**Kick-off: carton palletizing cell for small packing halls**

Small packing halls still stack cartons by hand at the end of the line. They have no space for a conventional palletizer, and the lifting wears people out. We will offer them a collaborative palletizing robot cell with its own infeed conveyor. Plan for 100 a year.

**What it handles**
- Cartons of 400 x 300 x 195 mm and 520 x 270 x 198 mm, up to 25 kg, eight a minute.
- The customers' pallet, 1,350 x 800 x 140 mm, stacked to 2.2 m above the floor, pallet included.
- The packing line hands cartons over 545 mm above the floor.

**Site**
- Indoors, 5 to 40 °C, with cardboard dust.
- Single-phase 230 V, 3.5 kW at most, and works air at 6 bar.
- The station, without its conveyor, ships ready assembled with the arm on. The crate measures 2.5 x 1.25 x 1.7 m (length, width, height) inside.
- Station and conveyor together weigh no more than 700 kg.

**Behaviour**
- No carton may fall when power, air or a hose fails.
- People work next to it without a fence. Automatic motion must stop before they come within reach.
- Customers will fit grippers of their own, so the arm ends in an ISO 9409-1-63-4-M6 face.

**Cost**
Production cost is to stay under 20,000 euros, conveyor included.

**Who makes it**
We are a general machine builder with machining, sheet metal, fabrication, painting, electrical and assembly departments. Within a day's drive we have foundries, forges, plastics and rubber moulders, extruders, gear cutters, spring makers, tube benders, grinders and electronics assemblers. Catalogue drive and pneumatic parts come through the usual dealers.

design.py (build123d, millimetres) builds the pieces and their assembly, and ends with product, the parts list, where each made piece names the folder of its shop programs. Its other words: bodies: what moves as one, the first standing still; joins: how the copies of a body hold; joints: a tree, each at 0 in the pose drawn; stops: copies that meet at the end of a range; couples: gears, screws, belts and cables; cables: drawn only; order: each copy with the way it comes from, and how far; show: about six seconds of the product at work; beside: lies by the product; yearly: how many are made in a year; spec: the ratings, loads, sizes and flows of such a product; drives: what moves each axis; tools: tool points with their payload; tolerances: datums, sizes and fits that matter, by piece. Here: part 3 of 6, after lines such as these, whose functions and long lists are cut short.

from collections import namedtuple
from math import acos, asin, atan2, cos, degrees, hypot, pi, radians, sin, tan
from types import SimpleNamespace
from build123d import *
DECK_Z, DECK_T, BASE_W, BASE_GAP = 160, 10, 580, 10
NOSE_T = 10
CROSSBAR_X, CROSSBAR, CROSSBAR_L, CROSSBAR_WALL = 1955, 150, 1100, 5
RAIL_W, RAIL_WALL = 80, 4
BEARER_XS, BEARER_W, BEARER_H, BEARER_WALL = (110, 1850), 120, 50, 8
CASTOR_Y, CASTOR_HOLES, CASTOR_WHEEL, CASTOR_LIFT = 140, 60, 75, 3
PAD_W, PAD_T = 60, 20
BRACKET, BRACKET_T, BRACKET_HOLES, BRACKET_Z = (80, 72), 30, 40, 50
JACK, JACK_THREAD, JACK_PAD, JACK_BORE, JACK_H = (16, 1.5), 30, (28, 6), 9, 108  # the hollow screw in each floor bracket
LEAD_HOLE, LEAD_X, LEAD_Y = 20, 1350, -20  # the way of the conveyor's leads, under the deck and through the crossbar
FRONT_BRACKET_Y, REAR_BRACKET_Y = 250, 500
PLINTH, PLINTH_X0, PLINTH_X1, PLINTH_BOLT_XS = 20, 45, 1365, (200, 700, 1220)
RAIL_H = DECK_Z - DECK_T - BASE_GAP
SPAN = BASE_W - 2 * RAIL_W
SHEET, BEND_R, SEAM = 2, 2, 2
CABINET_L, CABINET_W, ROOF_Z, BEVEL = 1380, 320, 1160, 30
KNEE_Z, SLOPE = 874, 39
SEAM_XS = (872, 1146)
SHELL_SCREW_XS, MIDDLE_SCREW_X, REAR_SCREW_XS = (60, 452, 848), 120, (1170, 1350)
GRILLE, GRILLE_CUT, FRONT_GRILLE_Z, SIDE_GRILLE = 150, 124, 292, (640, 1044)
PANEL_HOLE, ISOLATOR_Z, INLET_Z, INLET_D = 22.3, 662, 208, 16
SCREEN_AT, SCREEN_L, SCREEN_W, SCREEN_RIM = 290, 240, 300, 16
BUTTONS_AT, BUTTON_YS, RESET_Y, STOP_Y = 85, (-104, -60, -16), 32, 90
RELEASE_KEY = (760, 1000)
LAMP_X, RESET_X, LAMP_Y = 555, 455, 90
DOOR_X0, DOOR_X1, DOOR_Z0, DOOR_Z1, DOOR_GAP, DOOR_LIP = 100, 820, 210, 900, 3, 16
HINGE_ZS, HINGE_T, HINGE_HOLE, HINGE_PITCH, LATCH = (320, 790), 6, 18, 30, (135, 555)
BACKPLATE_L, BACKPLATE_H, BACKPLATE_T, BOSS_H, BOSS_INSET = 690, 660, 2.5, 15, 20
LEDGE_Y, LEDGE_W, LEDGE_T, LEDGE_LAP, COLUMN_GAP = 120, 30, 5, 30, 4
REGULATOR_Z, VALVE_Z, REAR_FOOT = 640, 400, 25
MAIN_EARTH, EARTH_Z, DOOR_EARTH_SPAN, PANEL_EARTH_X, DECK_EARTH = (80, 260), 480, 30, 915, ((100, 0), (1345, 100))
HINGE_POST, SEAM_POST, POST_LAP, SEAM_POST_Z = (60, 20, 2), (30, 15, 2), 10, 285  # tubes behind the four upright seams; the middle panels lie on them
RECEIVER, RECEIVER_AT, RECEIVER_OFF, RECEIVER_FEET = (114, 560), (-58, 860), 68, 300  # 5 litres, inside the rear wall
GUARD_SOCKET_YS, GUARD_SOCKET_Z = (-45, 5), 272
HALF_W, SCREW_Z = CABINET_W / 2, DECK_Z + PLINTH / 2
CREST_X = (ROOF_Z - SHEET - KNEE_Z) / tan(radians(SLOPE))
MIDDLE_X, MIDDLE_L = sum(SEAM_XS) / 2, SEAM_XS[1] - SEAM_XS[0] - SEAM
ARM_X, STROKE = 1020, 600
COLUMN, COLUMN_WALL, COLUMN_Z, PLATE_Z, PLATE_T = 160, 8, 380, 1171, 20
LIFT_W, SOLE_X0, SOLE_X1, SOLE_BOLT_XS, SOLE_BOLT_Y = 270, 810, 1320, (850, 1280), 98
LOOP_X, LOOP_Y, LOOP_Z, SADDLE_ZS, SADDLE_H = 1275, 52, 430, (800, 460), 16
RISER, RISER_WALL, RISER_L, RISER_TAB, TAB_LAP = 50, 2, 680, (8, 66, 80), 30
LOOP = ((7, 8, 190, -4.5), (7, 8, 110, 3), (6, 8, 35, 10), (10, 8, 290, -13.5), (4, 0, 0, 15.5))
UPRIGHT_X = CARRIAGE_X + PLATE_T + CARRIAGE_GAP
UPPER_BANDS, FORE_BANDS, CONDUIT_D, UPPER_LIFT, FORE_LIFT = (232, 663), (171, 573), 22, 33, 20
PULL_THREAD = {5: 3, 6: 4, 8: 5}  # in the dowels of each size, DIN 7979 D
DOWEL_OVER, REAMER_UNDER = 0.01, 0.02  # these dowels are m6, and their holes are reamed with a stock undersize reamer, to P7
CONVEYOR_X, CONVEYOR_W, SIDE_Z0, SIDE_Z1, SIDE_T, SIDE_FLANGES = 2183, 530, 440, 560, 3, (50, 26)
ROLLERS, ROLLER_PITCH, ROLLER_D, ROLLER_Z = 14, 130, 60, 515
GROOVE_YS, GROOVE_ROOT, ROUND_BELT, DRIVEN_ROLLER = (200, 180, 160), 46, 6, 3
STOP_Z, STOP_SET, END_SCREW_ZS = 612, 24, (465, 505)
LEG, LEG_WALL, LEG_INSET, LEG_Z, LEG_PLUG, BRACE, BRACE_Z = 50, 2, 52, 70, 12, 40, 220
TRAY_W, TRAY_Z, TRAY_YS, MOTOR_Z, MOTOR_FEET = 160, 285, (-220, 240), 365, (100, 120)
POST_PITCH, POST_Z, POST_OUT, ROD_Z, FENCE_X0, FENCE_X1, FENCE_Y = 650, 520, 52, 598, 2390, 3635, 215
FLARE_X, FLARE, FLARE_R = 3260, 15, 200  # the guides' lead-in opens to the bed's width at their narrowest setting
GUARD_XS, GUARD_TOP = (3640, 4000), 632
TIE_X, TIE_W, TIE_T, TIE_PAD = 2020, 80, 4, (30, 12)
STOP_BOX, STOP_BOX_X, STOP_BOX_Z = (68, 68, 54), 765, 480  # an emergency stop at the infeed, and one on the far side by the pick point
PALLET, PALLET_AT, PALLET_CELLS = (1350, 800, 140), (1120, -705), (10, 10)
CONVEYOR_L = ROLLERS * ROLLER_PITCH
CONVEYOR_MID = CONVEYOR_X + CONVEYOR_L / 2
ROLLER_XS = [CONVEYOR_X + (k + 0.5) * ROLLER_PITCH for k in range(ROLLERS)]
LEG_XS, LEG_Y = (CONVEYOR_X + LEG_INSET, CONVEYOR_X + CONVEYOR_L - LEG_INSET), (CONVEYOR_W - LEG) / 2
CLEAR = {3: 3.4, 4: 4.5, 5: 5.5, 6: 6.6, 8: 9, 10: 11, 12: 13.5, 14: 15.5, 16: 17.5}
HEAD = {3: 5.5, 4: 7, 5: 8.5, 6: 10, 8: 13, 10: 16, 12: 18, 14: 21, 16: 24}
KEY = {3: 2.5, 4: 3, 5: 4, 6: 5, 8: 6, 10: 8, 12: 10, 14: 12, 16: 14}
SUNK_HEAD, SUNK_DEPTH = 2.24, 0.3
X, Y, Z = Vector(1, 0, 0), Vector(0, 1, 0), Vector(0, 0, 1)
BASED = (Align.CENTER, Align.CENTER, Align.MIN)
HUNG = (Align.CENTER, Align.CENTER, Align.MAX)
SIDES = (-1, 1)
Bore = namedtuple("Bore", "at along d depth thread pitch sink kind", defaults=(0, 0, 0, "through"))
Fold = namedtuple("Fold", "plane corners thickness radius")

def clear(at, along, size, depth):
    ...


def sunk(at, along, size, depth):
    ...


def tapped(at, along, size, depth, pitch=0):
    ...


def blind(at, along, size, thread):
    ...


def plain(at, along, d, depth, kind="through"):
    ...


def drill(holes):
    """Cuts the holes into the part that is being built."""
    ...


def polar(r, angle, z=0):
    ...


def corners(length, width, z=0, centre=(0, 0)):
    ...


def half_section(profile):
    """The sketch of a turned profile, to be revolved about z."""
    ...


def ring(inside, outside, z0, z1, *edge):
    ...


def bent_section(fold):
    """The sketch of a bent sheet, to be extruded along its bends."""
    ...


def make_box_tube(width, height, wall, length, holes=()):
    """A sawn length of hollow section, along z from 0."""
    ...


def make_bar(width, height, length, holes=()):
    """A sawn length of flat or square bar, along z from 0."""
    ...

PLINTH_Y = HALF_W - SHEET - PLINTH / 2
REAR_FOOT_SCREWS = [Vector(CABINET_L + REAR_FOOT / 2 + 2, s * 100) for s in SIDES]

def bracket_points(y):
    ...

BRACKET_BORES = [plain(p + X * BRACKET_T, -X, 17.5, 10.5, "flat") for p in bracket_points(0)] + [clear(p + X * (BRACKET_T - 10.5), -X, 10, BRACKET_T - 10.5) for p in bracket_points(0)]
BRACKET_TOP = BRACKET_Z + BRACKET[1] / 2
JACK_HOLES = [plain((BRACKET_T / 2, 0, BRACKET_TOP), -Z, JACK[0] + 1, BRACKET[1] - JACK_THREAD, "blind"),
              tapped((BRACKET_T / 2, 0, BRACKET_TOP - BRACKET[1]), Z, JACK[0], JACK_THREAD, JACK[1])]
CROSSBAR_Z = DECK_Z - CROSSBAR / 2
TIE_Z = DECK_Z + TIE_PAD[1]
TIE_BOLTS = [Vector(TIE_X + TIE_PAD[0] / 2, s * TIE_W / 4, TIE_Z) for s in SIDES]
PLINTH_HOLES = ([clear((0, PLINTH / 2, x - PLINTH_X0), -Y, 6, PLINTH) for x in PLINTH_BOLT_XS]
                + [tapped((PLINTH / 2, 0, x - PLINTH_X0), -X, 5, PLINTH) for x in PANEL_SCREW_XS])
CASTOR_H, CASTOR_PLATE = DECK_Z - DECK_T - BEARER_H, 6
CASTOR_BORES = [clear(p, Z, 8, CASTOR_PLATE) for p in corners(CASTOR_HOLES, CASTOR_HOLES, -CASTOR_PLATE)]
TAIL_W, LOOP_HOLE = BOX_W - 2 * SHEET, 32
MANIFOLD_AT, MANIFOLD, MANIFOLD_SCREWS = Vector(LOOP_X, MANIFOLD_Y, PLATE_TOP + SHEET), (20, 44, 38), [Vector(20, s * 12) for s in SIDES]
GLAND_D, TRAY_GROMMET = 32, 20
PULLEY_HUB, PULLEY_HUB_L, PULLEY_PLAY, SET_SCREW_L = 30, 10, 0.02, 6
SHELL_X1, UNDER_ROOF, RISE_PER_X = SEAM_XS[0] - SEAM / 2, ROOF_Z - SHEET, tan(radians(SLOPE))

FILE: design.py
WALL = Fold(Plane.XY, [(BEVEL, HALF_W), (0, HALF_W - BEVEL), (0, BEVEL - HALF_W), (BEVEL, -HALF_W), (SHELL_X1, -HALF_W)], SHEET, BEND_R)
TOP = Fold(Plane.XZ, [(1.5, KNEE_Z + 1.5 * RISE_PER_X), (CREST_X, UNDER_ROOF), (SHELL_X1, UNDER_ROOF)], SHEET, BEND_R)
SLOPE_NORMAL = Vector(-sin(radians(SLOPE)), 0, cos(radians(SLOPE)))
SLOPE_FACE = Plane(Z * KNEE_Z + SLOPE_NORMAL * SHEET, x_dir=Y.cross(SLOPE_NORMAL), z_dir=SLOPE_NORMAL)
INLET = Vector(BEVEL / 2, BEVEL / 2 - HALF_W, INLET_Z)
BEND_REACH = (BEND_R + SHEET) * tan(radians(22.5))


def side_outline(x0):
    """What a side wall covers from x0 on, seen along y: under the slope and the roof."""
    with BuildSketch(Plane.XZ) as outline:
        Polygon((x0, DECK_Z), (SHELL_X1, DECK_Z), (SHELL_X1, UNDER_ROOF), (CREST_X + 2, UNDER_ROOF), (CREST_X - 2, UNDER_ROOF - 2 * RISE_PER_X),
                (x0, KNEE_Z + x0 * RISE_PER_X), align=None)
    return outline.sketch


def panel_screw_holes(xs, sides):
    return [clear((x, s * HALF_W, SCREW_Z), -s * Y, 5, SHEET) for x in xs for s in sides]


def make_cabinet_wall():
    """Front, both bevels and the side toward the pallet, in one sheet."""
    bevel = BEVEL * 2**0.5
    with BuildPart() as wall:
        extrude(Pos(0, 0, DECK_Z) * bent_section(WALL), KNEE_Z - DECK_Z, dir=Z)
        for s in SIDES:
            start, along, inward = Vector(0, s * (HALF_W - BEVEL), KNEE_Z), Vector(1, s, 0).normalized(), Vector(1, -s, 0).normalized()
            end = bevel - BEND_REACH * (s < 0)
            gable = [start + along * BEND_REACH, start + along * end, start + along * end + Z * (end - BEND_REACH) * along.X * RISE_PER_X]
            extrude(Face(Wire.make_polygon(gable)), SHEET, dir=inward)
        extrude(Pos(0, -HALF_W, 0) * side_outline(BEVEL + BEND_REACH), SHEET, dir=Y)
        with Locations((0, 0, FRONT_GRILLE_Z)):
            Box(10, GRILLE_CUT, GRILLE_CUT, mode=Mode.SUBTRACT)
        with Locations((SIDE_GRILLE[0], -HALF_W, SIDE_GRILLE[1])):
            Box(GRILLE_CUT, 10, GRILLE_CUT, mode=Mode.SUBTRACT)
        drill([plain((0, 0, ISOLATOR_Z), X, PANEL_HOLE, SHEET), plain(INLET, Vector(1, 1, 0), INLET_D + 0.3, SHEET)]
              + panel_screw_holes(SHELL_SCREW_XS, [-1]))
    return wall.part


HINGE_X = DOOR_X1 - DOOR_GAP / 2
KEY_FACE = Plane((RELEASE_KEY[0], HALF_W, RELEASE_KEY[1]), x_dir=Z, z_dir=Y)


def hinge_holes(side):
    return [clear((HINGE_X + side * HINGE_HOLE, HALF_W, z + s * HINGE_PITCH / 2), -Y, 5, SHEET) for z in HINGE_ZS for s in SIDES]


def make_door_wall():
    """The far side."""
    with BuildPart() as wall:
        extrude(Pos(0, HALF_W, 0) * side_outline(BEVEL + SHEET / 2**0.5), SHEET, dir=-Y)
        with Locations(((DOOR_X0 + DOOR_X1) / 2, HALF_W, DOOR_Z0)):
            Box(DOOR_X1 - DOOR_X0, 10, DOOR_Z1 - DOOR_Z0, align=BASED, mode=Mode.SUBTRACT)
        drill(panel_screw_holes(SHELL_SCREW_XS, [1]) + hinge_holes(1) + [plain(KEY_FACE.origin, -Y, PANEL_HOLE, SHEET)])
    return wall.part


SCREEN_SCREWS = corners(SCREEN_L - SCREEN_RIM, 200)
ROOF_FITTINGS = [Vector(x, s * LAMP_Y, ROOF_Z) for x in (LAMP_X, RESET_X) for s in SIDES]


def make_cabinet_top():
    """The slope with the operator's panel, and the roof."""
    with BuildPart() as top:
        extrude(bent_section(TOP), HALF_W, both=True)
        with BuildSketch(SLOPE_FACE):
            for s in SIDES:
                Polygon(*[(0, s * (HALF_W - BEVEL)), ((BEVEL + 1) / cos(radians(SLOPE)), s * (HALF_W + 1)), (0, s * (HALF_W + 1))][::s], align=None)
            with Locations((SCREEN_AT, 0)):
                Rectangle(SCREEN_L - 2 * SCREEN_RIM, SCREEN_W - 2 * SCREEN_RIM)
            with Locations([p + X * SCREEN_AT for p in SCREEN_SCREWS]):
                Circle(CLEAR[4] / 2)
            with Locations([(BUTTONS_AT, y) for y in (*BUTTON_YS, RESET_Y, STOP_Y)]):
                Circle(PANEL_HOLE / 2)
        extrude(amount=SHEET + 1, both=True, mode=Mode.SUBTRACT)
        drill([plain(p, -Z, PANEL_HOLE, SHEET) for p in ROOF_FITTINGS])
    return top.part


DOOR = Fold(Plane.YZ, [(HALF_W - DOOR_LIP, DOOR_Z0 + DOOR_GAP), (HALF_W, DOOR_Z0 + DOOR_GAP), (HALF_W, DOOR_Z1 - DOOR_GAP), (HALF_W - DOOR_LIP, DOOR_Z1 - DOOR_GAP)], SHEET, BEND_R)
DOOR_STOP = (22, 3, 620)


def make_door():
    with BuildPart() as door:
        extrude(Pos(DOOR_X0 + DOOR_GAP, 0, 0) * bent_section(DOOR), DOOR_X1 - DOOR_X0 - 2 * DOOR_GAP, dir=X)
        drill(hinge_holes(-1) + [plain((LATCH[0], HALF_W, LATCH[1]), -Y, PANEL_HOLE, SHEET)])
    return door.part


def make_door_stop():
    return make_bar(*DOOR_STOP)


POST_TOP_Z, HINGE_POST_Z = UNDER_ROOF - 4, DECK_Z + PLINTH + 1
HINGE_POST_AT = Vector(SEAM_XS[0] + SEAM / 2 + POST_LAP - HINGE_POST[0] / 2, HALF_W - SHEET - HINGE_POST[1] / 2, HINGE_POST_Z)
HINGE_POST_HOLES = [h._replace(at=h.at - Y * SHEET - HINGE_POST_AT, depth=HINGE_POST[1]) for h in hinge_holes(1)]


def make_hinge_post():
    """Stitch-welded behind the door wall's edge, from plinth to roof; the hinges are bolted through it."""
    return make_box_tube(*HINGE_POST, POST_TOP_Z - HINGE_POST_Z, HINGE_POST_HOLES)


def make_seam_post():
    """Stitch-welded behind a wall's edge; the leads to the lift pass under it."""
    return make_box_tube(*SEAM_POST, POST_TOP_Z - SEAM_POST_Z)


MIDDLE = Fold(Plane.YZ, [(-SEAM / 2, ROOF_Z), (-HALF_W, ROOF_Z), (-HALF_W, DECK_Z)], SHEET, BEND_R)
MIDDLE_HOLES = panel_screw_holes([s * MIDDLE_SCREW_X for s in SIDES], [-1]) + [clear((s * MIDDLE_SCREW_X, -LEDGE_Y, ROOF_Z), -Z, 5, SHEET) for s in SIDES]


def make_middle_panel(side):
    """One side beside the column, and half of the roof round it, with a gap that takes no finger."""
    with BuildPart() as panel:
        extrude(bent_section(MIDDLE), MIDDLE_L / 2, both=True)
        with BuildSketch(Plane((side * (MIDDLE_X - ARM_X), 0, ROOF_Z))):
            RectangleRounded(COLUMN + 2 * COLUMN_GAP, COLUMN + 2 * COLUMN_GAP, 2 * COLUMN_WALL + COLUMN_GAP)
        extrude(amount=-SHEET, mode=Mode.SUBTRACT)
        drill(MIDDLE_HOLES)
    return panel.part


REAR_X0, ROOF_SCREW_X = SEAM_XS[1] + SEAM / 2, UPRIGHT_X + PLATE_T / 2
REAR = Fold(Plane.XY, [(REAR_X0, -HALF_W), (CABINET_L, -HALF_W), (CABINET_L, HALF_W), (REAR_X0, HALF_W)], SHEET, BEND_R)
AIR_SCREWS = [Vector(0, s * 20) for s in SIDES]
AIR_HOLE, OUTLET_HOLE = Vector(CABINET_L, 85, 520), Vector(CABINET_L, -32, 520)
RECEIVER_SCREWS = [p + X * s * RECEIVER_FEET / 2 for s in SIDES for p in AIR_SCREWS]
GUARD_SOCKETS = [Vector(CABINET_L, y, GUARD_SOCKET_Z) for y in GUARD_SOCKET_YS]


def make_rear_cover():
    with BuildPart() as cover:
        extrude(Pos(0, 0, DECK_Z) * bent_section(REAR), UNDER_ROOF - DECK_Z, dir=Z)
        drill(panel_screw_holes(REAR_SCREW_XS, SIDES) + [clear(p + (CABINET_L, 0, z), -X, 5, SHEET) for p in AIR_SCREWS for z in (REGULATOR_Z, VALVE_Z)]
              + [clear((CABINET_L, RECEIVER_AT[0] + p.Y, RECEIVER_AT[1] + p.X), -X, 5, SHEET) for p in RECEIVER_SCREWS]
              + [plain(p, -X, INLET_D, SHEET) for p in (AIR_HOLE, OUTLET_HOLE)] + [plain(p, -X, INLET_D + 0.3, SHEET) for p in GUARD_SOCKETS])
    return cover.part


ROOF_HOLES = [clear((ROOF_SCREW_X, s * LEDGE_Y, SHEET), -Z, 5, SHEET) for s in SIDES]


def make_rear_roof():
    with BuildPart() as roof:
        with BuildSketch() as outline:
            with Locations((REAR_X0, 0)):
                Rectangle(CABINET_L - REAR_X0, CABINET_W, align=(Align.MIN, Align.CENTER))
            fillet(outline.vertices().group_by(Axis.X)[-1], BEND_R + SHEET)
            with Locations((LOOP_X + RISER / 2 + COLUMN_GAP, LOOP_Y)):
                RectangleRounded(CABINET_L - REAR_X0, RISER + 2 * COLUMN_GAP, 2 * RISER_WALL + COLUMN_GAP, align=(Align.MAX, Align.CENTER), mode=Mode.SUBTRACT)
        extrude(amount=SHEET)
        drill(ROOF_HOLES)
    return roof.part


COVER_FOOT_T, COVER_FOOT_L = 4, CABINET_W - 2 * (BEND_R + SHEET)
COVER_FOOT_HOLES = [clear((COVER_FOOT_T / 2, p.X - CABINET_L - REAR_FOOT / 2, p.Y + COVER_FOOT_L / 2), -X, 6, COVER_FOOT_T) for p in REAR_FOOT_SCREWS]
LEDGE_X0, LEDGE_X1 = SEAM_XS[0] - LEDGE_LAP, ROOF_SCREW_X + 15
LEDGE_HOLES = ([tapped((0, LEDGE_T / 2, MIDDLE_X + s * MIDDLE_SCREW_X - LEDGE_X0), -Y, 5, LEDGE_T) for s in SIDES]
               + [clear((0, LEDGE_T / 2, ROOF_SCREW_X - LEDGE_X0), -Y, 5, LEDGE_T)])

BOSS_D, BOSS_HOLES = 16, [tapped((0, 0, BOSS_H), -Z, 6, BOSS_H)]


def make_cover_foot():
    return make_bar(COVER_FOOT_T, REAR_FOOT, COVER_FOOT_L, COVER_FOOT_HOLES)


def make_roof_ledge():
    return make_bar(LEDGE_W, LEDGE_T, LEDGE_X1 - LEDGE_X0, LEDGE_HOLES)


def make_boss():
    with BuildPart() as boss:
        Cylinder(BOSS_D / 2, BOSS_H, align=BASED)
        drill(BOSS_HOLES)
    return boss.part


# The backplate and what it carries: x on the rail, or x, y on the plate, then width, height and depth.
DIN_Y, DIN_L, DUCT_Y, EAR = 250, 660, 150, 12
ON_RAIL = {"Earth terminals": (-300, 50, 60, 50), "I/O module": (-210, 120, 100, 70), "24 V supply": (-112, 63, 125, 114), "Safety relay": (-52, 45, 100, 115),
           "Residual current breaker": (-6, 36, 85, 72), "Contactor": (40, 45, 80, 90), "DC contactor": (145, 55, 114, 120), "DC breaker": (244, 18, 85, 72),
           "Brake breaker": (274, 18, 85, 72), "Breaker": (304, 36, 85, 72)}
ON_PLATE = {"Lift drive": (-260, -60, 60, 170, 170), "48 V supply": (-80, -90, 178, 278, 64), "Robot controller": (175, -90, 240, 300, 110),
            "24 V circuit protector": (-200, 0, 44, 110, 70)}
RAIL_SCREWS = [Vector(x, 0) for x in (15 - DIN_L / 2, 0, DIN_L / 2 - 15)]
BACKPLATE_BOLTS = corners(BACKPLATE_L - 2 * BOSS_INSET, BACKPLATE_H - 2 * BOSS_INSET)


def ear_points(width, height):
    return corners(width - 2 * EAR, height + EAR + 2)


CLINCH_HOLE = 6.4
BACKPLATE_HOLES = [plain(p, -Z, CLINCH_HOLE, BACKPLATE_T) for p in [q + Y * y for q in RAIL_SCREWS for y in (DIN_Y, DUCT_Y)]
                   + [q + (x, y) for x, y, w, h, _ in ON_PLATE.values() for q in ear_points(w, h)]]


def make_backplate():
    with BuildPart() as plate:
        with BuildSketch():
            RectangleRounded(BACKPLATE_L, BACKPLATE_H, 5)
            with Locations(BACKPLATE_BOLTS):
                Circle(4, mode=Mode.SUBTRACT)
        extrude(amount=-BACKPLATE_T)
        drill(BACKPLATE_HOLES)
    return plate.part


def make_din_rail():
    """EN 60715 top hat, 35 x 7.5."""
    with BuildPart() as rail:
        with BuildSketch(Plane.YZ):
            Rectangle(27, 7.5, align=(Align.CENTER, Align.MIN))
            with Locations((0, 7)):
                Rectangle(35, 1)
            with Locations((0, 1)):
                Rectangle(25, 7.5, align=(Align.CENTER, Align.MIN), mode=Mode.SUBTRACT)
        extrude(amount=DIN_L / 2, both=True)
        drill([clear(p, Z, 5, 1) for p in RAIL_SCREWS])
    return rail.part


def make_wiring_duct():
    with BuildPart() as duct:
        Box(DIN_L, 40, 40, align=BASED)
        with Locations((0, 0, 2)):
            Box(DIN_L, 36, 40, align=BASED, mode=Mode.SUBTRACT)
        with Locations((0, 0, 10)), GridLocations(40, 0, 17, 1):
            Box(16, 40, 40, align=BASED, mode=Mode.SUBTRACT)
        drill([clear(p, Z, 5, 2) for p in RAIL_SCREWS])
    return duct.part


def make_rail_unit(name):
    """Switchgear that clips on the top hat rail; its terminals lie on the two shoulders."""
    _, width, height, depth = ON_RAIL[name]
    with BuildPart() as unit:
        with Locations((0, 0, 4.5)):
            Box(width, height, depth - 15, align=BASED)
            Box(width, 45, depth, align=BASED)
        with Locations((0, 0, 7.5)):
            Box(width, 35, 1, align=HUNG, mode=Mode.SUBTRACT)
        with BuildSketch(Plane.YZ):
            Polygon((-18, 4.5), (18, 4.5), (16.8, 6.5), (-16.8, 6.5), align=None)
            with Locations((-20.5, 4.5)):
                Rectangle(2, 18, align=(Align.CENTER, Align.MIN))
        extrude(amount=width / 2, both=True, mode=Mode.SUBTRACT)
    return unit.part


def make_plate_unit(name):
    _, _, width, height, depth = ON_PLATE[name]
    with BuildPart() as unit:
        Box(width, height + 2 * EAR + 4, 3, align=BASED)
        Box(width, height, depth, align=BASED)
        with Locations((0, -height / 6, depth)), GridLocations(0, 14, 1, 6):
            Box(width - 24, 6, 4, mode=Mode.SUBTRACT)
        drill([clear(p, Z, 5, 3) for p in ear_points(width, height)])
    return unit.part


# What sits in the panels: the panel's face is z = 0, and the thread is M22 x 1.
PANEL_THREAD = 22


def make_panel_fitting(head):
    with BuildPart() as fitting:
        revolve(half_section([(0, -36), (9, -36), (9, -22), (PANEL_THREAD / 2, -22), (PANEL_THREAD / 2, 0), *head]), Axis.Z)
    return fitting.part


def make_push_button():
    return make_panel_fitting([(12.5, 0), (12.5, 2.5, 1), (9, 2.5), (9, 1.8), (0, 1.8)])


def make_reset_button():
    return make_panel_fitting([(15, 0), (15, 12, 1), (12, 12), (12, 22, 2), (0, 22)])


def make_release_key():
    with BuildPart() as switch:
        add(make_panel_fitting([(15, 0), (15, 8, 1), (10, 8), (10, 12, 1), (0, 12)]))
        with Locations((0, 0, 12)):
            Box(9, 2, 16, mode=Mode.SUBTRACT)
    return switch.part


def make_emergency_stop():
    return make_panel_fitting([(15, 0), (15, 14), (11, 14), (11, 26), (20, 26), (20, 38, 3), (0, 41)])


def make_dome_lamp():
    with BuildPart() as lamp:
        add(make_panel_fitting([(18, 0), (18, 6), (0, 6)]))
        with Locations((0, 0, 6)):
            Sphere(17, arc_size1=0, align=BASED)
    return lamp.part


def handle_spindle(play):
    return [(0, 8 - play), (9 + play, 8 - play), (9 + play, 12 + play), (6 + play, 12 + play), (6 + play, 27), (0, 27)]


def make_isolator_plate():
    with BuildPart() as plate:
        with BuildSketch():
            RectangleRounded(64, 64, 4)
        extrude(amount=10)
        Cylinder(31, 26, align=BASED)
        Cylinder(PANEL_THREAD / 2, 14, align=HUNG)
        revolve(half_section(handle_spindle(0.05)), Axis.Z, mode=Mode.SUBTRACT)
    return plate.part


def make_isolator_handle():
    with BuildPart() as handle:
        revolve(ring(0, 56, 26.05, 32), Axis.Z)
        revolve(half_section(handle_spindle(0)), Axis.Z)
        with BuildSketch(Plane.XY.offset(32)):
            SlotOverall(56, 13)
        extrude(amount=18, taper=4)
    return handle.part


def make_isolator_switch():
    # The square shaft from the handle comes with the switch and is left out
    with BuildPart() as switch:
        Box(52, 56, 62, align=HUNG)
        Cylinder(PANEL_THREAD / 2, 16, align=HUNG, mode=Mode.SUBTRACT)
    return switch.part


SCREEN_T, SCREEN_LIP, BEZEL, GLASS = 12, (18, 4), (212, 272, 3), (170, 236, 1)
SCREEN_BORES = [blind(p, Z, 4, 7) for p in SCREEN_SCREWS]


def make_touch_panel():
    """A frame with a lip along its lower edge, and a raised bezel round the glass."""
    with BuildPart() as panel:
        with BuildSketch():
            RectangleRounded(SCREEN_L, SCREEN_W, 6)
        extrude(amount=SCREEN_T)
        chamfer(panel.edges().group_by(Axis.Z)[-1], 2)
        with BuildSketch():
            with Locations((-SCREEN_LIP[0] / 2, 0)):
                RectangleRounded(SCREEN_L + SCREEN_LIP[0], SCREEN_W, 6)
        extrude(amount=SCREEN_LIP[1])
        with BuildSketch(Plane.XY.offset(SCREEN_T)):
            RectangleRounded(*BEZEL[:2], 4)
        extrude(amount=BEZEL[2])
        with Locations((0, 0, SCREEN_T + BEZEL[2])):
            Box(GLASS[0] + 2.4, GLASS[1] + 2.4, GLASS[2], align=HUNG, mode=Mode.SUBTRACT)
        Box(SCREEN_L - 2 * SCREEN_RIM - 2, SCREEN_W - 2 * SCREEN_RIM - 2, 42, align=HUNG)
        drill(SCREEN_BORES)
    return panel.part


def make_touch_glass():
    with BuildPart() as glass:
        with Locations((0, 0, SCREEN_T + BEZEL[2])):
            Box(*GLASS, align=HUNG)
    return glass.part


def make_grille():
    """A filter grille with twelve louvres; two barbed tongues snap behind the sheet."""
    body = GRILLE_CUT - 0.4
    with BuildPart() as grille:
        with BuildSketch():
            RectangleRounded(GRILLE, GRILLE, 4)
        extrude(amount=9, taper=8)
        with Locations((0, 0, 9)), GridLocations(0, 11, 1, 12):
            Box(GRILLE - 18, 6, 9, rotation=(25, 0, 0), mode=Mode.SUBTRACT)
        Box(body, body, 18, align=HUNG)
        with Locations((0, 0, 6)):
            Box(body - 3, body - 3, 24, align=HUNG, mode=Mode.SUBTRACT)
        with BuildSketch(Plane.XZ):
            for s in SIDES:
                Polygon(*[(s * body / 2, -SHEET), (s * body / 2, -10), (s * (GRILLE_CUT / 2 + 0.6), -SHEET)][::s], align=None)
        extrude(amount=15, both=True)
    return grille.part


def make_fan():
    with BuildPart() as fan:
        with Locations((0, 0, -18)):
            Box(122, 122, 38, align=HUNG)
            Cylinder(57, 38, align=HUNG, mode=Mode.SUBTRACT)
            Cylinder(22, 38, align=HUNG)
        with Locations((0, 0, -37)), PolarLocations(39, 5):
            Box(40, 34, 2, rotation=(35, 0, 0))
    return fan.part


def make_hinge_leaf(side):
    """The wall's leaf (side 1) has the outer knuckles and the pin, the door's (-1) the middle knuckle."""
    spans = [(-25, -10.1), (10.1, 25)] if side > 0 else [(-10, 10)]
    with BuildPart() as leaf:
        with Locations((side * (HINGE_T + 0.3 + 11), -HINGE_T / 2, 0)):
            Box(22, HINGE_T, 50)
        for z0, z1 in spans:
            revolve(ring(0, 2 * HINGE_T, z0, z1), Axis.Z)
            with Locations((side * HINGE_T, -HINGE_T / 2, z0)):
                Box(2 * HINGE_T, HINGE_T, z1 - z0, align=BASED)
        Cylinder(2.5 if side > 0 else 2.55, 50, mode=Mode.ADD if side > 0 else Mode.SUBTRACT)
        drill([sunk((side * HINGE_HOLE, 0, s * HINGE_PITCH / 2), -Y, 5, HINGE_T) for s in SIDES])
    return leaf.part


def make_latch_housing():
    with BuildPart() as housing:
        revolve(half_section([(6.05, -12), (PANEL_THREAD / 2, -12), (PANEL_THREAD / 2, 0), (14, 0), (14, 4, 1.5), (8.05, 4), (8.05, 0), (6.05, 0)]), Axis.Z)
    return housing.part


LATCH_L, TONGUE_T, LATCH_SQUARE = 12.5, 3, 8
LATCH_BORES = [blind((0, 0, 0.2 - LATCH_L - TONGUE_T), Z, 5, 10)]


def make_latch_insert():
    """Turned by a square key; its other square drives the tongue."""
    with BuildPart() as insert:
        revolve(half_section([(0, -LATCH_L), (6, -LATCH_L), (6, 0.05), (8, 0.05), (8, 1.5), (0, 1.5)]), Axis.Z)
        Box(7, 7, 4, align=BASED)
        with Locations((0, 0, -LATCH_L)):
            Box(LATCH_SQUARE, LATCH_SQUARE, TONGUE_T - 0.2, align=HUNG)
        drill(LATCH_BORES)
    return insert.part


def make_latch_tongue():
    """Cranked, so that it turns behind the door stop."""
    behind = -SHEET - DOOR_STOP[1]
    near = [(-8, -LATCH_L), (16, -LATCH_L), (20, behind), (40, behind)]
    with BuildPart() as tongue:
        with BuildSketch(Plane.XZ):
            Polygon(*[(x + 2 * (15 < x < 25), z - TONGUE_T) for x, z in near], *near[::-1], align=None)
        extrude(amount=8, both=True)
        Box(LATCH_SQUARE + 0.1, LATCH_SQUARE + 0.1, 40, mode=Mode.SUBTRACT)
    return tongue.part


AIR_BORES = [blind(p, Z, 5, 10) for p in AIR_SCREWS]


def make_regulator():
    """Nipple for the works air, shut-off valve, filter, and regulator with gauge and pressure switch; x points up."""
    with BuildPart() as unit:
        Box(44, 90, 56, align=BASED)
        with Locations((-62, 0, 30)):
            Cylinder(20, 85, rotation=(0, 90, 0))
        with Locations((44, 0, 30)):
            Cylinder(16, 46, rotation=(0, 90, 0))
        Cylinder(20, 70, align=BASED)
        with Locations(Plane((0, 45, 38), z_dir=Y)):
            Cylinder(8.5, 8, align=BASED)
            Cylinder(5, 30, align=BASED)
            Cylinder(3.6, 30, align=BASED, mode=Mode.SUBTRACT)
        drill(AIR_BORES)
    return unit.part


RECEIVER_BORES = [blind(p, Z, 5, 10) for p in RECEIVER_SCREWS]
RECEIVER_IN, RECEIVER_OUT = Vector(70 - RECEIVER[1] / 2, RECEIVER[0] / 2 + 24, 40), Vector(-RECEIVER[1] / 2 - 12, 0, RECEIVER_OFF)


def make_receiver():
    """An air tank on two feet, with a non-return valve in its inlet; x points up."""
    r, half = RECEIVER[0] / 2, RECEIVER[1] / 2
    with BuildPart() as tank:
        with Locations((0, 0, RECEIVER_OFF)):
            Cylinder(r, 2 * half, rotation=(0, 90, 0))
        fillet(tank.edges().filter_by(GeomType.CIRCLE), r / 2)
        with Locations([(s * RECEIVER_FEET / 2, 0, 0) for s in SIDES]):
            Box(30, 56, 24, align=BASED)
        with Locations(Plane(RECEIVER_IN, z_dir=Y), Plane(RECEIVER_OUT, z_dir=-X)):
            Cylinder(9, 50, align=HUNG)
        drill(RECEIVER_BORES)
    return tank.part


def make_solenoid_valve():
    with BuildPart() as valve:
        Box(80, 56, 34, align=BASED)
        with Locations((62, 0, 0)):
            Box(44, 26, 30, align=BASED)
        drill(AIR_BORES)
    return valve.part


def make_grommet(hole, wall=SHEET):
    """The wall's face is z = 0."""
    r, bore = hole / 2, hole / 2 - 2.5
    with BuildPart() as grommet:
        revolve(half_section([(bore, 2), (r + 2, 2, 1), (r + 2, 0), (r, 0), (r, -wall), (r + 0.8, -wall), (r - 1, -wall - 3), (bore, -wall - 3)]), Axis.Z)
    return grommet.part


LOOP_POINTS = [polar(r, angle) for _, r, angle, _ in LOOP]


def make_entry_seal():
    """Grips the arm's leads where they enter the junction box."""
    with BuildPart() as seal:
        add(make_grommet(LOOP_HOLE))
        revolve(ring(0, LOOP_HOLE - 4, -SHEET - 3, 2), Axis.Z)
        drill([plain(p + Z * 2, -Z, d, SHEET + 5) for p, (d, *_) in zip(LOOP_POINTS, LOOP)])
    return seal.part


def make_air_manifold():
    """One push-in port for the main tube, two for the branches."""
    with BuildPart() as block:
        Box(*MANIFOLD, align=BASED)
        Box(28, MANIFOLD[1], 4, align=(Align.MIN, Align.CENTER, Align.MIN))
        drill([clear(p, Z, 5, 4) for p in MANIFOLD_SCREWS])
    return block.part


INLET_L = 26


def make_mains_inlet():
    """A three-pole M12 power plug with an M16 x 1.5 thread; the wall's face is z = 0."""
    with BuildPart() as inlet:
        revolve(half_section([(0, -INLET_L), (7, -INLET_L), (7, -10), (INLET_D / 2, -10), (INLET_D / 2, 0), (9.5, 0), (9.5, 2, 0.8), (6, 2), (6, -9), (0, -9)]), Axis.Z)
        with Locations((0, 0, -9)), PolarLocations(3, 3):
            Cylinder(0.75, 7, align=BASED)
    return inlet.part


def make_guard_socket():
    """An eight-pole M12 socket with an M16 x 1.5 thread, for the cell's scanner or light curtains; the wall's face is z = 0."""
    with BuildPart() as socket:
        revolve(half_section([(0, -INLET_L), (7, -INLET_L), (7, -10), (INLET_D / 2, -10), (INLET_D / 2, 0), (9.5, 0), (9.5, 4, 0.8), (7.5, 4), (7.5, 12, 0.5), (6, 12), (6, 4), (4, 4), (4, 11), (0, 11)]), Axis.Z)
    return socket.part


STUD_LUG = 3


def make_earth_stud():
    """A weld stud with its toothed washer, ring lugs and nut."""
    with BuildPart() as stud:
        Cylinder(7, 2 * STUD_LUG, align=BASED)
        with BuildSketch(Plane.XY.offset(2 * STUD_LUG)):
            RegularPolygon(5, 6, major_radius=False)
        extrude(amount=5)
        Cylinder(3, 16, align=BASED)
    return stud.part


def make_conduit_gland():
    with BuildPart() as gland:
        with BuildSketch():
            RegularPolygon(18, 6, major_radius=False)
        extrude(amount=4)
        Cylinder(15, 22, align=BASED)
        Cylinder(GLAND_D / 2, 10, align=HUNG)
        Cylinder(CONDUIT_D / 2 + 0.25, 50, mode=Mode.SUBTRACT)
    return gland.part


def make_terminal_block():
    with BuildPart() as block:
        Box(30, 96, 4, align=BASED)
        Box(30, 64, 38, align=BASED)
        drill([clear((0, s * 40, 0), Z, 5, 4) for s in SIDES])
    return block.part


# ---------------------------------------------------------------- conveyor

SIDE_Y = CONVEYOR_W / 2
SIDE = Fold(Plane.YZ, [(SIDE_FLANGES[1] - SIDE_Y, SIDE_Z1), (-SIDE_Y, SIDE_Z1), (-SIDE_Y, SIDE_Z0), (SIDE_FLANGES[0] - SIDE_Y, SIDE_Z0)], SIDE_T, SIDE_T)
POST_SCREW_ZS, SENSOR_X, SENSOR_SCREWS, SENSOR_Y = (-15, 15), CONVEYOR_L / 2 - 100, (-9, 9), SIDE_Y - 16
TERMINAL_X, TERMINAL_SCREWS, TERMINAL_Y = -60, (-40, 40), 37 - SIDE_Y
SIDE_AXLE_HOLES = [clear((x - CONVEYOR_MID, -SIDE_Y, ROLLER_Z), Y, 8, SIDE_T) for x in ROLLER_XS]
SIDE_TERMINAL_HOLES = [clear((TERMINAL_X + x, TERMINAL_Y, SIDE_Z0 + SIDE_T), -Z, 5, SIDE_T) for x in TERMINAL_SCREWS]
SIDE_POST_HOLES = [clear((k * POST_PITCH, -SIDE_Y, POST_Z + z), Y, 6, SIDE_T) for k in (-1, 0, 1) for z in POST_SCREW_ZS]
SIDE_SENSOR_HOLES = [clear((SENSOR_X + x, -SENSOR_Y, SIDE_Z1), -Z, 4, SIDE_T) for x in SENSOR_SCREWS]
STOP_BOX_FACE = Plane((STOP_BOX_X, -SIDE_Y, STOP_BOX_Z), x_dir=X, z_dir=-Y)
STOP_BOX_SCREWS, STOP_BOX_LEAD = [Vector(s * 20, 0) for s in SIDES], Vector(0, -16, -SIDE_T - 5)
SIDE_STOP_HOLES = [clear(STOP_BOX_FACE.from_local_coords(p - Z * SIDE_T), -Y, 5, SIDE_T) for p in STOP_BOX_SCREWS]
SIDE_LEAD_HOLE = plain(STOP_BOX_FACE.from_local_coords(Y * STOP_BOX_LEAD.Y), Y, 12.5, SIDE_T)


def make_conveyor_side():
    with BuildPart() as side:
        extrude(bent_section(SIDE), CONVEYOR_L / 2, both=True)
        drill(SIDE_AXLE_HOLES + SIDE_TERMINAL_HOLES + SIDE_POST_HOLES + SIDE_SENSOR_HOLES + SIDE_STOP_HOLES + [SIDE_LEAD_HOLE])
    return side.part


END_BLOCK, END_BLOCK_Z, END_BLOCK_H = 20, SIDE_Z0 + 10, 100
END_BLOCK_Y = SIDE_Y - SIDE_T - END_BLOCK / 2
END_BLOCK_HOLES = [tapped((-END_BLOCK / 2, 0, z - END_BLOCK_Z), X, 6, END_BLOCK) for z in END_SCREW_ZS]
END_STOP = Fold(Plane.XZ, [(0, SIDE_Z0), (0, SIDE_Z1 + SIDE_T), (STOP_SET, SIDE_Z1 + SIDE_T), (STOP_SET, STOP_Z)], SIDE_T, SIDE_T)
END_STOP_HOLES = [clear((-SIDE_T, s * END_BLOCK_Y, z), X, 6, SIDE_T) for s in SIDES for z in END_SCREW_ZS]


def make_end_block():
    return make_bar(END_BLOCK, END_BLOCK, END_BLOCK_H, END_BLOCK_HOLES)


def make_end_stop():
    """Closes the conveyor's end; each carton runs against its upper lip."""
    with BuildPart() as stop:
        extrude(bent_section(END_STOP), SIDE_Y, both=True)
        drill(END_STOP_HOLES)
    return stop.part


BRACE_L = 2 * LEG_Y - LEG
TIE_PAD_HOLES = [tapped((0, -TIE_PAD[1] / 2, TIE_W / 2 + p.Y), Y, 8, TIE_PAD[1]) for p in TIE_BOLTS]
LEG_PLUG_HOLES = [tapped((0, 0, LEG_PLUG), -Z, 12, LEG_PLUG)]


def make_conveyor_leg():
    return make_box_tube(LEG, LEG, LEG_WALL, SIDE_Z0 - LEG_Z - LEG_PLUG)


def make_brace():
    return make_box_tube(BRACE, BRACE, LEG_WALL, BRACE_L)


def make_tie_pad():
    return make_bar(*TIE_PAD, TIE_W, TIE_PAD_HOLES)


def make_leg_plug():
    with BuildPart() as plug:
        with BuildSketch():
            RectangleRounded(LEG, LEG, 2 * LEG_WALL)
        extrude(amount=LEG_PLUG)
        drill(LEG_PLUG_HOLES)
    return plug.part


TRAY = Fold(Plane.YZ, [(TRAY_YS[0], SIDE_Z0), (TRAY_YS[0], TRAY_Z), (TRAY_YS[1], TRAY_Z), (TRAY_YS[1], SIDE_Z0)], SIDE_T, SIDE_T)
MOTOR_BOLTS = corners(*MOTOR_FEET, centre=(0, 60))
CONTROL_Z, CONTROL_SCREW_XS = 385, (-30, 55)
TRAY_MOTOR_HOLES = [clear(p + Z * TRAY_Z, Z, 8, SIDE_T) for p in MOTOR_BOLTS]
TRAY_CONTROL_HOLES = [clear((x, TRAY_YS[0] + SIDE_T, CONTROL_Z), -Y, 5, SIDE_T) for x in CONTROL_SCREW_XS]


def make_motor_tray():
    with BuildPart() as tray:
        extrude(bent_section(TRAY), TRAY_W / 2, both=True)
        drill(TRAY_MOTOR_HOLES + TRAY_CONTROL_HOLES)
    return tray.part


TIE_REACH = LEG_XS[0] - BRACE / 2 - TIE_PAD[1] - TIE_X
TIE = Fold(Plane.XZ, [(0, TIE_Z), (TIE_REACH, TIE_Z), (TIE_REACH, BRACE_Z + BRACE / 2)], TIE_T, TIE_T + 1)
TIE_BASE_HOLES = [clear(p + (-TIE_X, 0, TIE_T), -Z, 8, TIE_T) for p in TIE_BOLTS]
TIE_BRACE_HOLES = [clear((TIE_REACH - TIE_T, p.Y, BRACE_Z), X, 8, TIE_T) for p in TIE_BOLTS]


def make_tie():
    """Fixes the conveyor to the crossbar, so that the pick point holds."""
    with BuildPart() as tie:
        extrude(bent_section(TIE), TIE_W / 2, both=True)
        drill(TIE_BASE_HOLES + TIE_BRACE_HOLES)
    return tie.part


GUARD_T = 4
GUARD_HOLES = [clear((CONVEYOR_MID + POST_PITCH, GUARD_T, POST_Z + z), -Y, 6, GUARD_T) for z in POST_SCREW_ZS]


def make_infeed_guard():
    length, middle = GUARD_XS[1] - GUARD_XS[0], sum(GUARD_XS) / 2
    with BuildPart() as guard:
        with BuildSketch(Plane.XZ):
            with Locations((middle, GUARD_TOP)):
                RectangleRounded(length, GUARD_TOP - POST_Z + 30, 4, align=(Align.CENTER, Align.MAX))
            with Locations((middle + 30, GUARD_TOP - 16)):
                RectangleRounded(length - 100, 44, 4, align=(Align.CENTER, Align.MAX), mode=Mode.SUBTRACT)
        extrude(amount=-GUARD_T)
        drill(GUARD_HOLES + [plain((x, 0, ROLLER_Z), Y, 18, GUARD_T) for x in ROLLER_XS if x > GUARD_XS[0]])
    return guard.part


AXLE_L, AXLE_D = CONVEYOR_W - 2 * SIDE_T, 15
AXLE_BORES = [blind((0, 0, s * AXLE_L / 2), -s * Z, 8, 15) for s in SIDES]


def make_roller_axle():
    with BuildPart() as axle:
        Cylinder(AXLE_D / 2, AXLE_L)
        Cylinder(AXLE_D / 2 + 2, AXLE_L - 30)
        drill(AXLE_BORES)
    return axle.part


def make_roller():
    """A steel tube with three grooves for round belts."""
    # The ball bearings in its ends are drawn as plain bores
    half, r, root = AXLE_L / 2 - 5, ROLLER_D / 2, GROOVE_ROOT / 2
    grooves = [p for y in sorted(GROOVE_YS) for p in ((r, y - 5), (root, y - 3.2), (root, y + 3.2), (r, y + 5))]
    with BuildPart() as roller:
        revolve(half_section([(AXLE_D / 2 + 0.05, -half), (r, -half, 2), *grooves, (r, half, 2), (AXLE_D / 2 + 0.05, half), (AXLE_D / 2 + 0.05, half - 9.9),
                              (root - 1.5, half - 9.9), (root - 1.5, 9.9 - half), (AXLE_D / 2 + 0.05, 9.9 - half)]), Axis.Z)
    return roller.part


def make_round_belt(span):
    with BuildPart() as belt:
        with BuildSketch(mode=Mode.PRIVATE) as run:
            SlotCenterToCenter(span, GROOVE_ROOT + ROUND_BELT)
        path = run.sketch.wire()
        with BuildSketch(Plane(path @ 0, z_dir=path % 0)):
            Circle(ROUND_BELT / 2)
        sweep(path=path)
    return belt.part


MOTOR_BORES = [blind(p + Z * (TRAY_Z + SIDE_T - MOTOR_Z), Z, 8, 14) for p in MOTOR_BOLTS]


def make_gearmotor():
    """Motor and gearhead along y, on feet."""
    with BuildPart() as motor:
        with Locations((0, 60, TRAY_Z + SIDE_T - MOTOR_Z)):
            Box(MOTOR_FEET[0] + 24, MOTOR_FEET[1] + 24, 24, align=BASED)
        with BuildSketch(Plane.XY):
            Polygon((0, -135), (55, -135), (68, -120), (68, -75), (62, -75), (62, 50), (66, 50), (66, 125), (40, 140), (9.05, 140), (9.05, 110), (0, 110), align=None)
        revolve(axis=Axis.Y)
        with Locations((65, -20, 0)):
            Box(50, 70, 60)
        drill(MOTOR_BORES)
    return motor.part


def make_motor_pulley():
    """The gearmotor's shaft with its pulley."""
    y, root = GROOVE_YS[2], GROOVE_ROOT / 2
    with BuildPart() as pulley:
        revolve(half_section([(0, 110.1), (9, 110.1), (9, y - 12), (30, y - 12), (30, y - 5), (root, y - 3.2), (root, y + 3.2), (30, y + 5), (30, y + 12), (0, y + 12)]), Axis.Z)
    return pulley.part


CONTROL_BOX = (250, 52, 105)
CONTROL_BORES = [blind((x, 0, 0), -Y, 5, 10) for x in CONTROL_SCREW_XS]
TERMINAL_BORES = [blind((x, 0, 0), -Z, 5, 10) for x in TERMINAL_SCREWS]


def make_speed_controller():
    with BuildPart() as box:
        with Locations((70, 0, 0)):
            Box(*CONTROL_BOX, align=(Align.CENTER, Align.MAX, Align.CENTER))
        with Locations((68, -CONTROL_BOX[1], 22)):
            Box(80, 8, 46)
        drill(CONTROL_BORES)
    return box.part


def make_terminal_box():
    with BuildPart() as box:
        Box(110, 56, 30, align=HUNG)
        with Locations((0, 0, -22)):
            Box(120, 66, 42, align=HUNG)
        drill(TERMINAL_BORES)
    return box.part


STOP_BOX_BORES = [blind(p, Z, 5, 10) for p in STOP_BOX_SCREWS]


def make_stop_box():
    """The box of an emergency stop button; its gland reaches through the conveyor's side."""
    with BuildPart() as box:
        with BuildSketch():
            RectangleRounded(*STOP_BOX[:2], 6)
        extrude(amount=STOP_BOX[2])
        chamfer(box.edges().group_by(Axis.Z)[-1], 2)
        with Locations(STOP_BOX_LEAD):
            Cylinder(6, -STOP_BOX_LEAD.Z, align=BASED)
        with Locations((0, 0, STOP_BOX[2] - 4)):
            Box(50, 50, 34, align=HUNG, mode=Mode.SUBTRACT)
        drill(STOP_BOX_BORES + [plain(Z * STOP_BOX[2], -Z, PANEL_THREAD, 4)])
    return box.part


SENSOR_H = 26


def make_carton_sensor():
    with BuildPart() as sensor:
        Box(30, 18, SENSOR_H, align=BASED)
        drill([clear((x, 0, 0), Z, 4, SENSOR_H) for x in SENSOR_SCREWS])
    return sensor.part


POST_TOP, ROD_D, ROD_L, FENCE_T = 122, 12, 180, 16
POST_BORES = [tapped((0, POST_OUT, POST_TOP), -Z, 8, POST_TOP - ROD_Z + POST_Z - ROD_D / 2)]


def make_guide_post():
    """The cranked bracket of a guide; y points away from the conveyor."""
    with BuildPart() as post:
        with BuildSketch(Plane.YZ):
            Polygon((0, -32), (34, -32), (POST_OUT + 17, 20), (POST_OUT + 17, 62), (POST_OUT - 17, 62), (POST_OUT - 20, 40), (0, 40), align=None)
        extrude(amount=19, both=True)
        with BuildSketch(Plane.XZ):
            Polygon((-19, -32), (19, -32), (42, 40), (-42, 40), align=None)
        extrude(amount=-14)
        with Locations((0, POST_OUT, 62)):
            Cylinder(17, POST_TOP - 62, align=BASED)
        drill([clear((0, 0, z), Y, 6, 10) for z in POST_SCREW_ZS] + [plain((0, 10, z), Y, 12, 70, "flat") for z in POST_SCREW_ZS]
              + [plain((0, POST_OUT - 20, ROD_Z - POST_Z), Y, ROD_D + 0.1, 40)] + POST_BORES)
    return post.part


KNOB_STEM = POST_TOP - ROD_Z + POST_Z - ROD_D / 2 + 6


def make_star_knob():
    with BuildPart() as knob:
        revolve(half_section([(0, -KNOB_STEM), (4, -KNOB_STEM, 0.6), (4, 0), (10, 0), (12, 18), (27, 22), (27, 34, 3), (0, 34)]), Axis.Z)
        with PolarLocations(31, 7):
            Cylinder(8, 80, mode=Mode.SUBTRACT)
    return knob.part


def make_guide_rod():
    with BuildPart() as rod:
        revolve(half_section([(0, -7), (4, -7), (4, 0), (ROD_D / 2, 0), (ROD_D / 2, ROD_L, 1), (0, ROD_L)]), Axis.Z)
    return rod.part


def fence_bores(side):
    return [tapped((CONVEYOR_MID + k * POST_PITCH, side * FENCE_T, 0), -side * Y, 8, 8) for k in (-1, 0)]


def fence_path(side):
    """The face of a guide, seen from above: straight, then flared toward the infeed."""
    with BuildLine(mode=Mode.PRIVATE) as path:
        FilletPolyline((FENCE_X0, 0), (FLARE_X, 0), (FENCE_X1, side * (FENCE_X1 - FLARE_X) * tan(radians(FLARE))), radius=FLARE_R)
    return path.wire()


def make_fence_back(side):
    """The steel back of a guide."""
    path = fence_path(side)
    with BuildPart() as back:
        with BuildSketch(Plane.YZ.offset(FENCE_X0)):
            with Locations((side * (FENCE_T - 4), 0)):
                Rectangle(8, 24)
        sweep(path=path)
        drill(fence_bores(side))
    return back.part


def make_fence_strip():
    """The far guide's; turned over, it is the near one's."""
    path = fence_path(1)
    with BuildPart() as strip:
        with BuildSketch(Plane.YZ.offset(FENCE_X0)):
            RectangleRounded(FENCE_T - 8, 32, 2, align=(Align.MIN, Align.CENTER))
        sweep(path=path)
    return strip.part


def make_levelling_foot():
    with BuildPart() as foot:
        revolve(half_section([(0, 0), (35, 0), (35, 8), (12, 20), (6, 20), (6, LEG_Z + 40), (0, LEG_Z + 40)]), Axis.Z)
        with BuildSketch(Plane.XY.offset(LEG_Z)):
            RegularPolygon(9, 6, major_radius=False)
        extrude(amount=-10)
    return foot.part


# ---------------------------------------------------------------- what the station works on


def make_pallet():
    """A light grid pallet on nine pairs of feet, with two plain fields and closer ribs along its long sides."""
    length, width, height = PALLET
    deck, pitch = 30, ((length - 30) / PALLET_CELLS[0], (width - 30) / PALLET_CELLS[1])
    stands = [(a * (length / 2 - 130), b * (width / 2 - 62)) for a in (-1, 0, 1) for b in (-1, 0, 1)]
    with BuildPart() as pallet:
        with BuildSketch(Plane.XY.offset(height)):
            RectangleRounded(length, width, 20)
        extrude(amount=-deck + 10)
        with BuildSketch(Plane.XY.offset(height - deck + 10)):
            with Locations(stands):
                RectangleRounded(256, 120, 18)
        extrude(amount=-16, taper=12)
        with BuildSketch(Plane.XY.offset(height - deck)):
            with Locations([(x + s * 56, y) for x, y in stands for s in SIDES]):
                RectangleRounded(106, 104, 24)
        extrude(amount=deck - height, taper=9)
        with BuildSketch(Plane.XY.offset(height)):
            with GridLocations(*pitch, *PALLET_CELLS):
                Rectangle(pitch[0] - 26, pitch[1] - 22)
            with Locations([(s * (length - 30 - pitch[0]) / 2, -s * 2.5 * pitch[1]) for s in SIDES]):
                Rectangle(*pitch, mode=Mode.SUBTRACT)
            with Locations([(0, s * 3.5 * pitch[1]) for s in SIDES]):
                Rectangle(length - 2 * pitch[0], 12, mode=Mode.SUBTRACT)
            with GridLocations(5 * pitch[0], 9 * pitch[1], 2, 2):
                Rectangle(20, pitch[1], mode=Mode.SUBTRACT)
        extrude(amount=-deck + 8, mode=Mode.SUBTRACT)
    return pallet.part


def make_carton(size):
    """A taped carton, with the seam between its flaps."""
    with BuildPart() as carton:
        Box(*size, align=BASED)
        fillet(carton.edges(), 3)
        with Locations((0, 0, size[2])):
            Box(size[0], 2, 3, mode=Mode.SUBTRACT)
    return carton.part


# ---------------------------------------------------------------- screws, nuts and pins


def make_screw(head, size, length):
    """ISO 4762 cap, ISO 7380 button or ISO 10642 countersunk screw."""
    r = size / 2
    top = {"cap": [(r, 0), (HEAD[size] / 2, 0), (HEAD[size] / 2, size), (0, size)],
           "button": [(r, 0), (0.95 * size, 0), (0.95 * size, 0.15 * size), (0.45 * size, 0.55 * size), (0, 0.55 * size)],
           "sunk": [(r, r - SUNK_HEAD * r), (SUNK_HEAD * r, 0), (0, 0)]}[head]
    with BuildPart() as screw:
        revolve(half_section([(0, -length), (r, -length), *top]), Axis.Z)
        with BuildSketch(Plane.XY.offset(top[-1][1])):
            RegularPolygon(KEY[size] / 2 if head == "cap" else 0.3 * size, 6, major_radius=False)
        extrude(amount=-0.4 * size, mode=Mode.SUBTRACT)
    return screw.part


def make_set_screw(size):
    """ISO 4026."""
    with BuildPart() as screw:
        revolve(half_section([(0, -SET_SCREW_L), (size / 2, -SET_SCREW_L, 0.15 * size), (size / 2, 0), (0, 0)]), Axis.Z)
        with BuildSketch():
            RegularPolygon(size / 4, 6, major_radius=False)
        extrude(amount=-0.6 * size, mode=Mode.SUBTRACT)
    return screw.part


LOCK_NUTS = {4: (7, 3.2, 5), 5: (8, 4.7, 6.2), 6: (10, 5.2, 7), 10: (16, 8.4, 11.4)}  # ISO 10511: flats, height of the hexagon, height in all


def make_lock_nut(size):
    flats, hexagon, height = LOCK_NUTS[size]
    with BuildPart() as nut:
        add(make_nut(size, flats, hexagon))
        revolve(half_section([(size / 2, hexagon), (0.47 * flats, hexagon), (0.4 * flats, height), (size / 2, height)]), Axis.Z)
    return nut.part


def make_clinch_nut():
    with BuildPart() as nut:
        revolve(ring(5, CLINCH_HOLE, -0.9, 0), Axis.Z)
        revolve(ring(5, 8.7, 0, 2), Axis.Z)
    return nut.part


def make_nut(thread, flats, height=4):
    with BuildPart() as nut:
        with BuildSketch():
            RegularPolygon(flats / 2, 6, major_radius=False)
            Circle(thread / 2, mode=Mode.SUBTRACT)
        extrude(amount=height)
    return nut.part


def make_dowel(d, length):
    with BuildPart() as dowel:
        revolve(half_section([(0, 0), (d / 2, 0, 0.6), (d / 2, length, 0.6), (0, length)]), Axis.Z)
    return dowel.part


def make_pull_dowel(d, length):
    """DIN 7979 D, with a thread in its outer end to draw it by."""
    # The shallow flat that vents its blind hole is left out
    with BuildPart() as dowel:
        add(make_dowel(d + DOWEL_OVER, length))
        drill([plain(Z * length, -Z, PULL_THREAD[d], 6, "blind")])
    return dowel.part


# ---------------------------------------------------------------- where each copy goes, in the order of assembly

PLACES, BODIES, JOINS, ORDER = {}, {"frame": []}, [], []
JOINTS, COUPLES, DRIVES = [], [], []


class Stage:
    """The steps that build the station, or one group of it aside."""

    def __init__(self, name, body="frame"):
        self.name, self.body, self.steps = name, body, []

    def copy(self, piece, place, body=None):
        PLACES.setdefault(piece, []).append(place.location if isinstance(place, Plane) else place)
        name = f"{piece}-{len(PLACES[piece])}"
        BODIES.setdefault(body or self.body, []).append(name)
        return name

    def step(self, names, way=None, travel=0, **words):
        self.steps.append({"put": names, **({"from": Vector(way).normalized(), "travel": travel} if way else {}), **words})

    def put(self, piece, place, way=None, travel=0, body=None, join=None, to=(), **words):
        """One copy, coming from way, and joined to the copies named."""
        name = self.copy(piece, place, body)
        self.step([name], way, travel, **words)
        JOINS.extend([name, other, join] for other in to)
        return name

    def unit(self, parts, way, travel, **words):
        """The parts of one bought unit, each (piece, place, body)."""
        names = [self.copy(*part) for part in parts]
        self.step(names, way, travel, **words)
        return names

    def take(self, group, way, travel, **words):
        ORDER.append({"group": group.name, "steps": group.steps})
        self.step(["@" + group.name], way, travel, **words)

    def set_in(self, piece, frame, seats, travel, body=None, **words):
        """Copies that go in along their own z, each seat a point and the way out; those that come one way share a step."""
        ways = {}
        for point, out in seats:
            place = Plane((frame.location if isinstance(frame, Plane) else frame) * Plane(Vector(point), z_dir=out).location)
            ways.setdefault(tuple(round(v, 5) for v in place.z_dir), []).append(self.copy(piece, place, body))
        for way, names in ways.items():
            self.step(names, way, travel, **words)
        return [name for names in ways.values() for name in names]

    def screw(self, head, size, length, frame, holes, body=None, travel=0, lock="thread lock", **words):
        """A screw into each hole, from the side where the hole starts."""
        kind = {"cap": "Cap", "button": "Button", "sunk": "Countersunk"}[head]
        seats = [(h.at + h.along * SUNK_DEPTH * (head == "sunk"), -h.along) for h in holes]
        lock = f" with {lock}" * (head != "cap")
        return self.set_in(f"{kind} screw M{size}x{length}{lock}", frame, seats, travel or length + 2, body, **words)

    def dowel(self, length, frame, holes, outer, body=None):
        """Each hole is reamed through both pieces, and a dowel is pressed in until it lies just under the outer one's face."""
        for pin in self.set_in(f"Pull dowel {round(holes[0].d)}x{length}", frame, [(h.at + h.along * (length + SUNK_DEPTH), -h.along) for h in holes], length + 2, body):
            JOINS.append([pin, outer, "press"])

    def nuts(self, size, frame, holes, *path):
        """A lock nut on the far side of each hole; path leads from there outward."""
        self.step([self.copy(f"Lock nut M{size}", frame * Plane(h.at + h.along * h.depth, z_dir=h.along).location) for h in holes], path=list(path))


def along_x(x, y, z):
    return Plane((x, y, z), x_dir=Y, z_dir=X)


def along_y(x, y, z):
    return Plane((x, y, z), x_dir=Z, z_dir=Y)


def heads(points, along):
    return [Bore(Vector(p), along, 0, 0) for p in points]


HOME = Location()

def build_base(station):
    deck = station.put("Deck", Pos(0, 0, DECK_Z))
    rails = [station.put("Base rail", along_x(0, s * (BASE_W - RAIL_W) / 2, BASE_GAP + RAIL_H / 2), s * Y, RAIL_W + 10, join="weld", to=[deck]) for s in SIDES]
    for k in range(len(DECK_EARTH)):
        earth_stud(station, f"deck {k}", deck)
    for x in BEARER_XS:
        station.put("Bearer", along_y(x, -SPAN / 2, DECK_Z - DECK_T - BEARER_H / 2), -Z, DECK_Z, join="weld", to=[deck, *rails])
    for x in SOLE_BOLT_XS:
        station.put("Pad", along_y(x, -SPAN / 2, DECK_Z - DECK_T - PAD_T / 2), -Z, DECK_Z, join="weld", to=[deck, *rails])
    station.put("Nose plate", Pos(-NOSE_T, 0, 0), -X, 20, join="weld", to=[deck, *rails])
    crossbar = station.put("Crossbar", along_y(CROSSBAR_X + CROSSBAR / 2, -CROSSBAR_L / 2, CROSSBAR_Z), X, 20, join="weld", to=[deck, *rails])
    station.put("Deck grommet", Pos(LEAD_X, LEAD_Y, DECK_Z), Z, 20, join="snap", to=[deck])
    for s in SIDES:
        station.put("Crossbar grommet", Plane((CROSSBAR_X + (1 + s) * CROSSBAR / 2, LEAD_Y, CROSSBAR_Z), z_dir=s * X), s * X, 12, join="snap", to=[crossbar])
    station.put("Crossbar pad", Plane((TIE_BOLTS[0].X, -TIE_W / 2, TIE_Z - TIE_PAD[1] / 2), x_dir=X, z_dir=Y), Z, 20, join="weld", to=[crossbar])
    for s in SIDES:
        front, rear = Pos(-NOSE_T, s * FRONT_BRACKET_Y, 0) * Rot(0, 0, 180), Pos(CROSSBAR_X + CROSSBAR, s * REAR_BRACKET_Y, 0)
        for place, way, length in ((front, -X, 30), (rear, X, 40)):
            foot = Stage(f"{'front' if way.X < 0 else 'rear'} {'near' if s < 0 else 'far'} foot")
            foot.put("Floor bracket", place)
            foot.put("Jack screw", place * Pos(BRACKET_T / 2, 0, 0), -Z, JACK_H)
            foot.put("Jack lock nut", place * Pos(JACK_HOLES[0].at), Z, JACK_H - BRACKET_TOP + 5)
            station.take(foot, way, 20)
            station.screw("cap", 10, length, place, BRACKET_BORES[4:])
        station.nuts(10, rear, [clear(p, -X, 10, CROSSBAR_WALL) for p in bracket_points(0)], -X * 35, s * Y * 100)
        for x in BEARER_XS:
            place = Pos(x, s * CASTOR_Y, CASTOR_H)
            station.put("Castor", place, -Z, CASTOR_H)
            station.screw("cap", 8, 16, place, CASTOR_BORES)
        plinth = along_x(PLINTH_X0, s * PLINTH_Y, SCREW_Z)
        station.put("Plinth bar", plinth, Z, 30)
        station.screw("cap", 6, 30, plinth, PLINTH_HOLES[:len(PLINTH_BOLT_XS)])
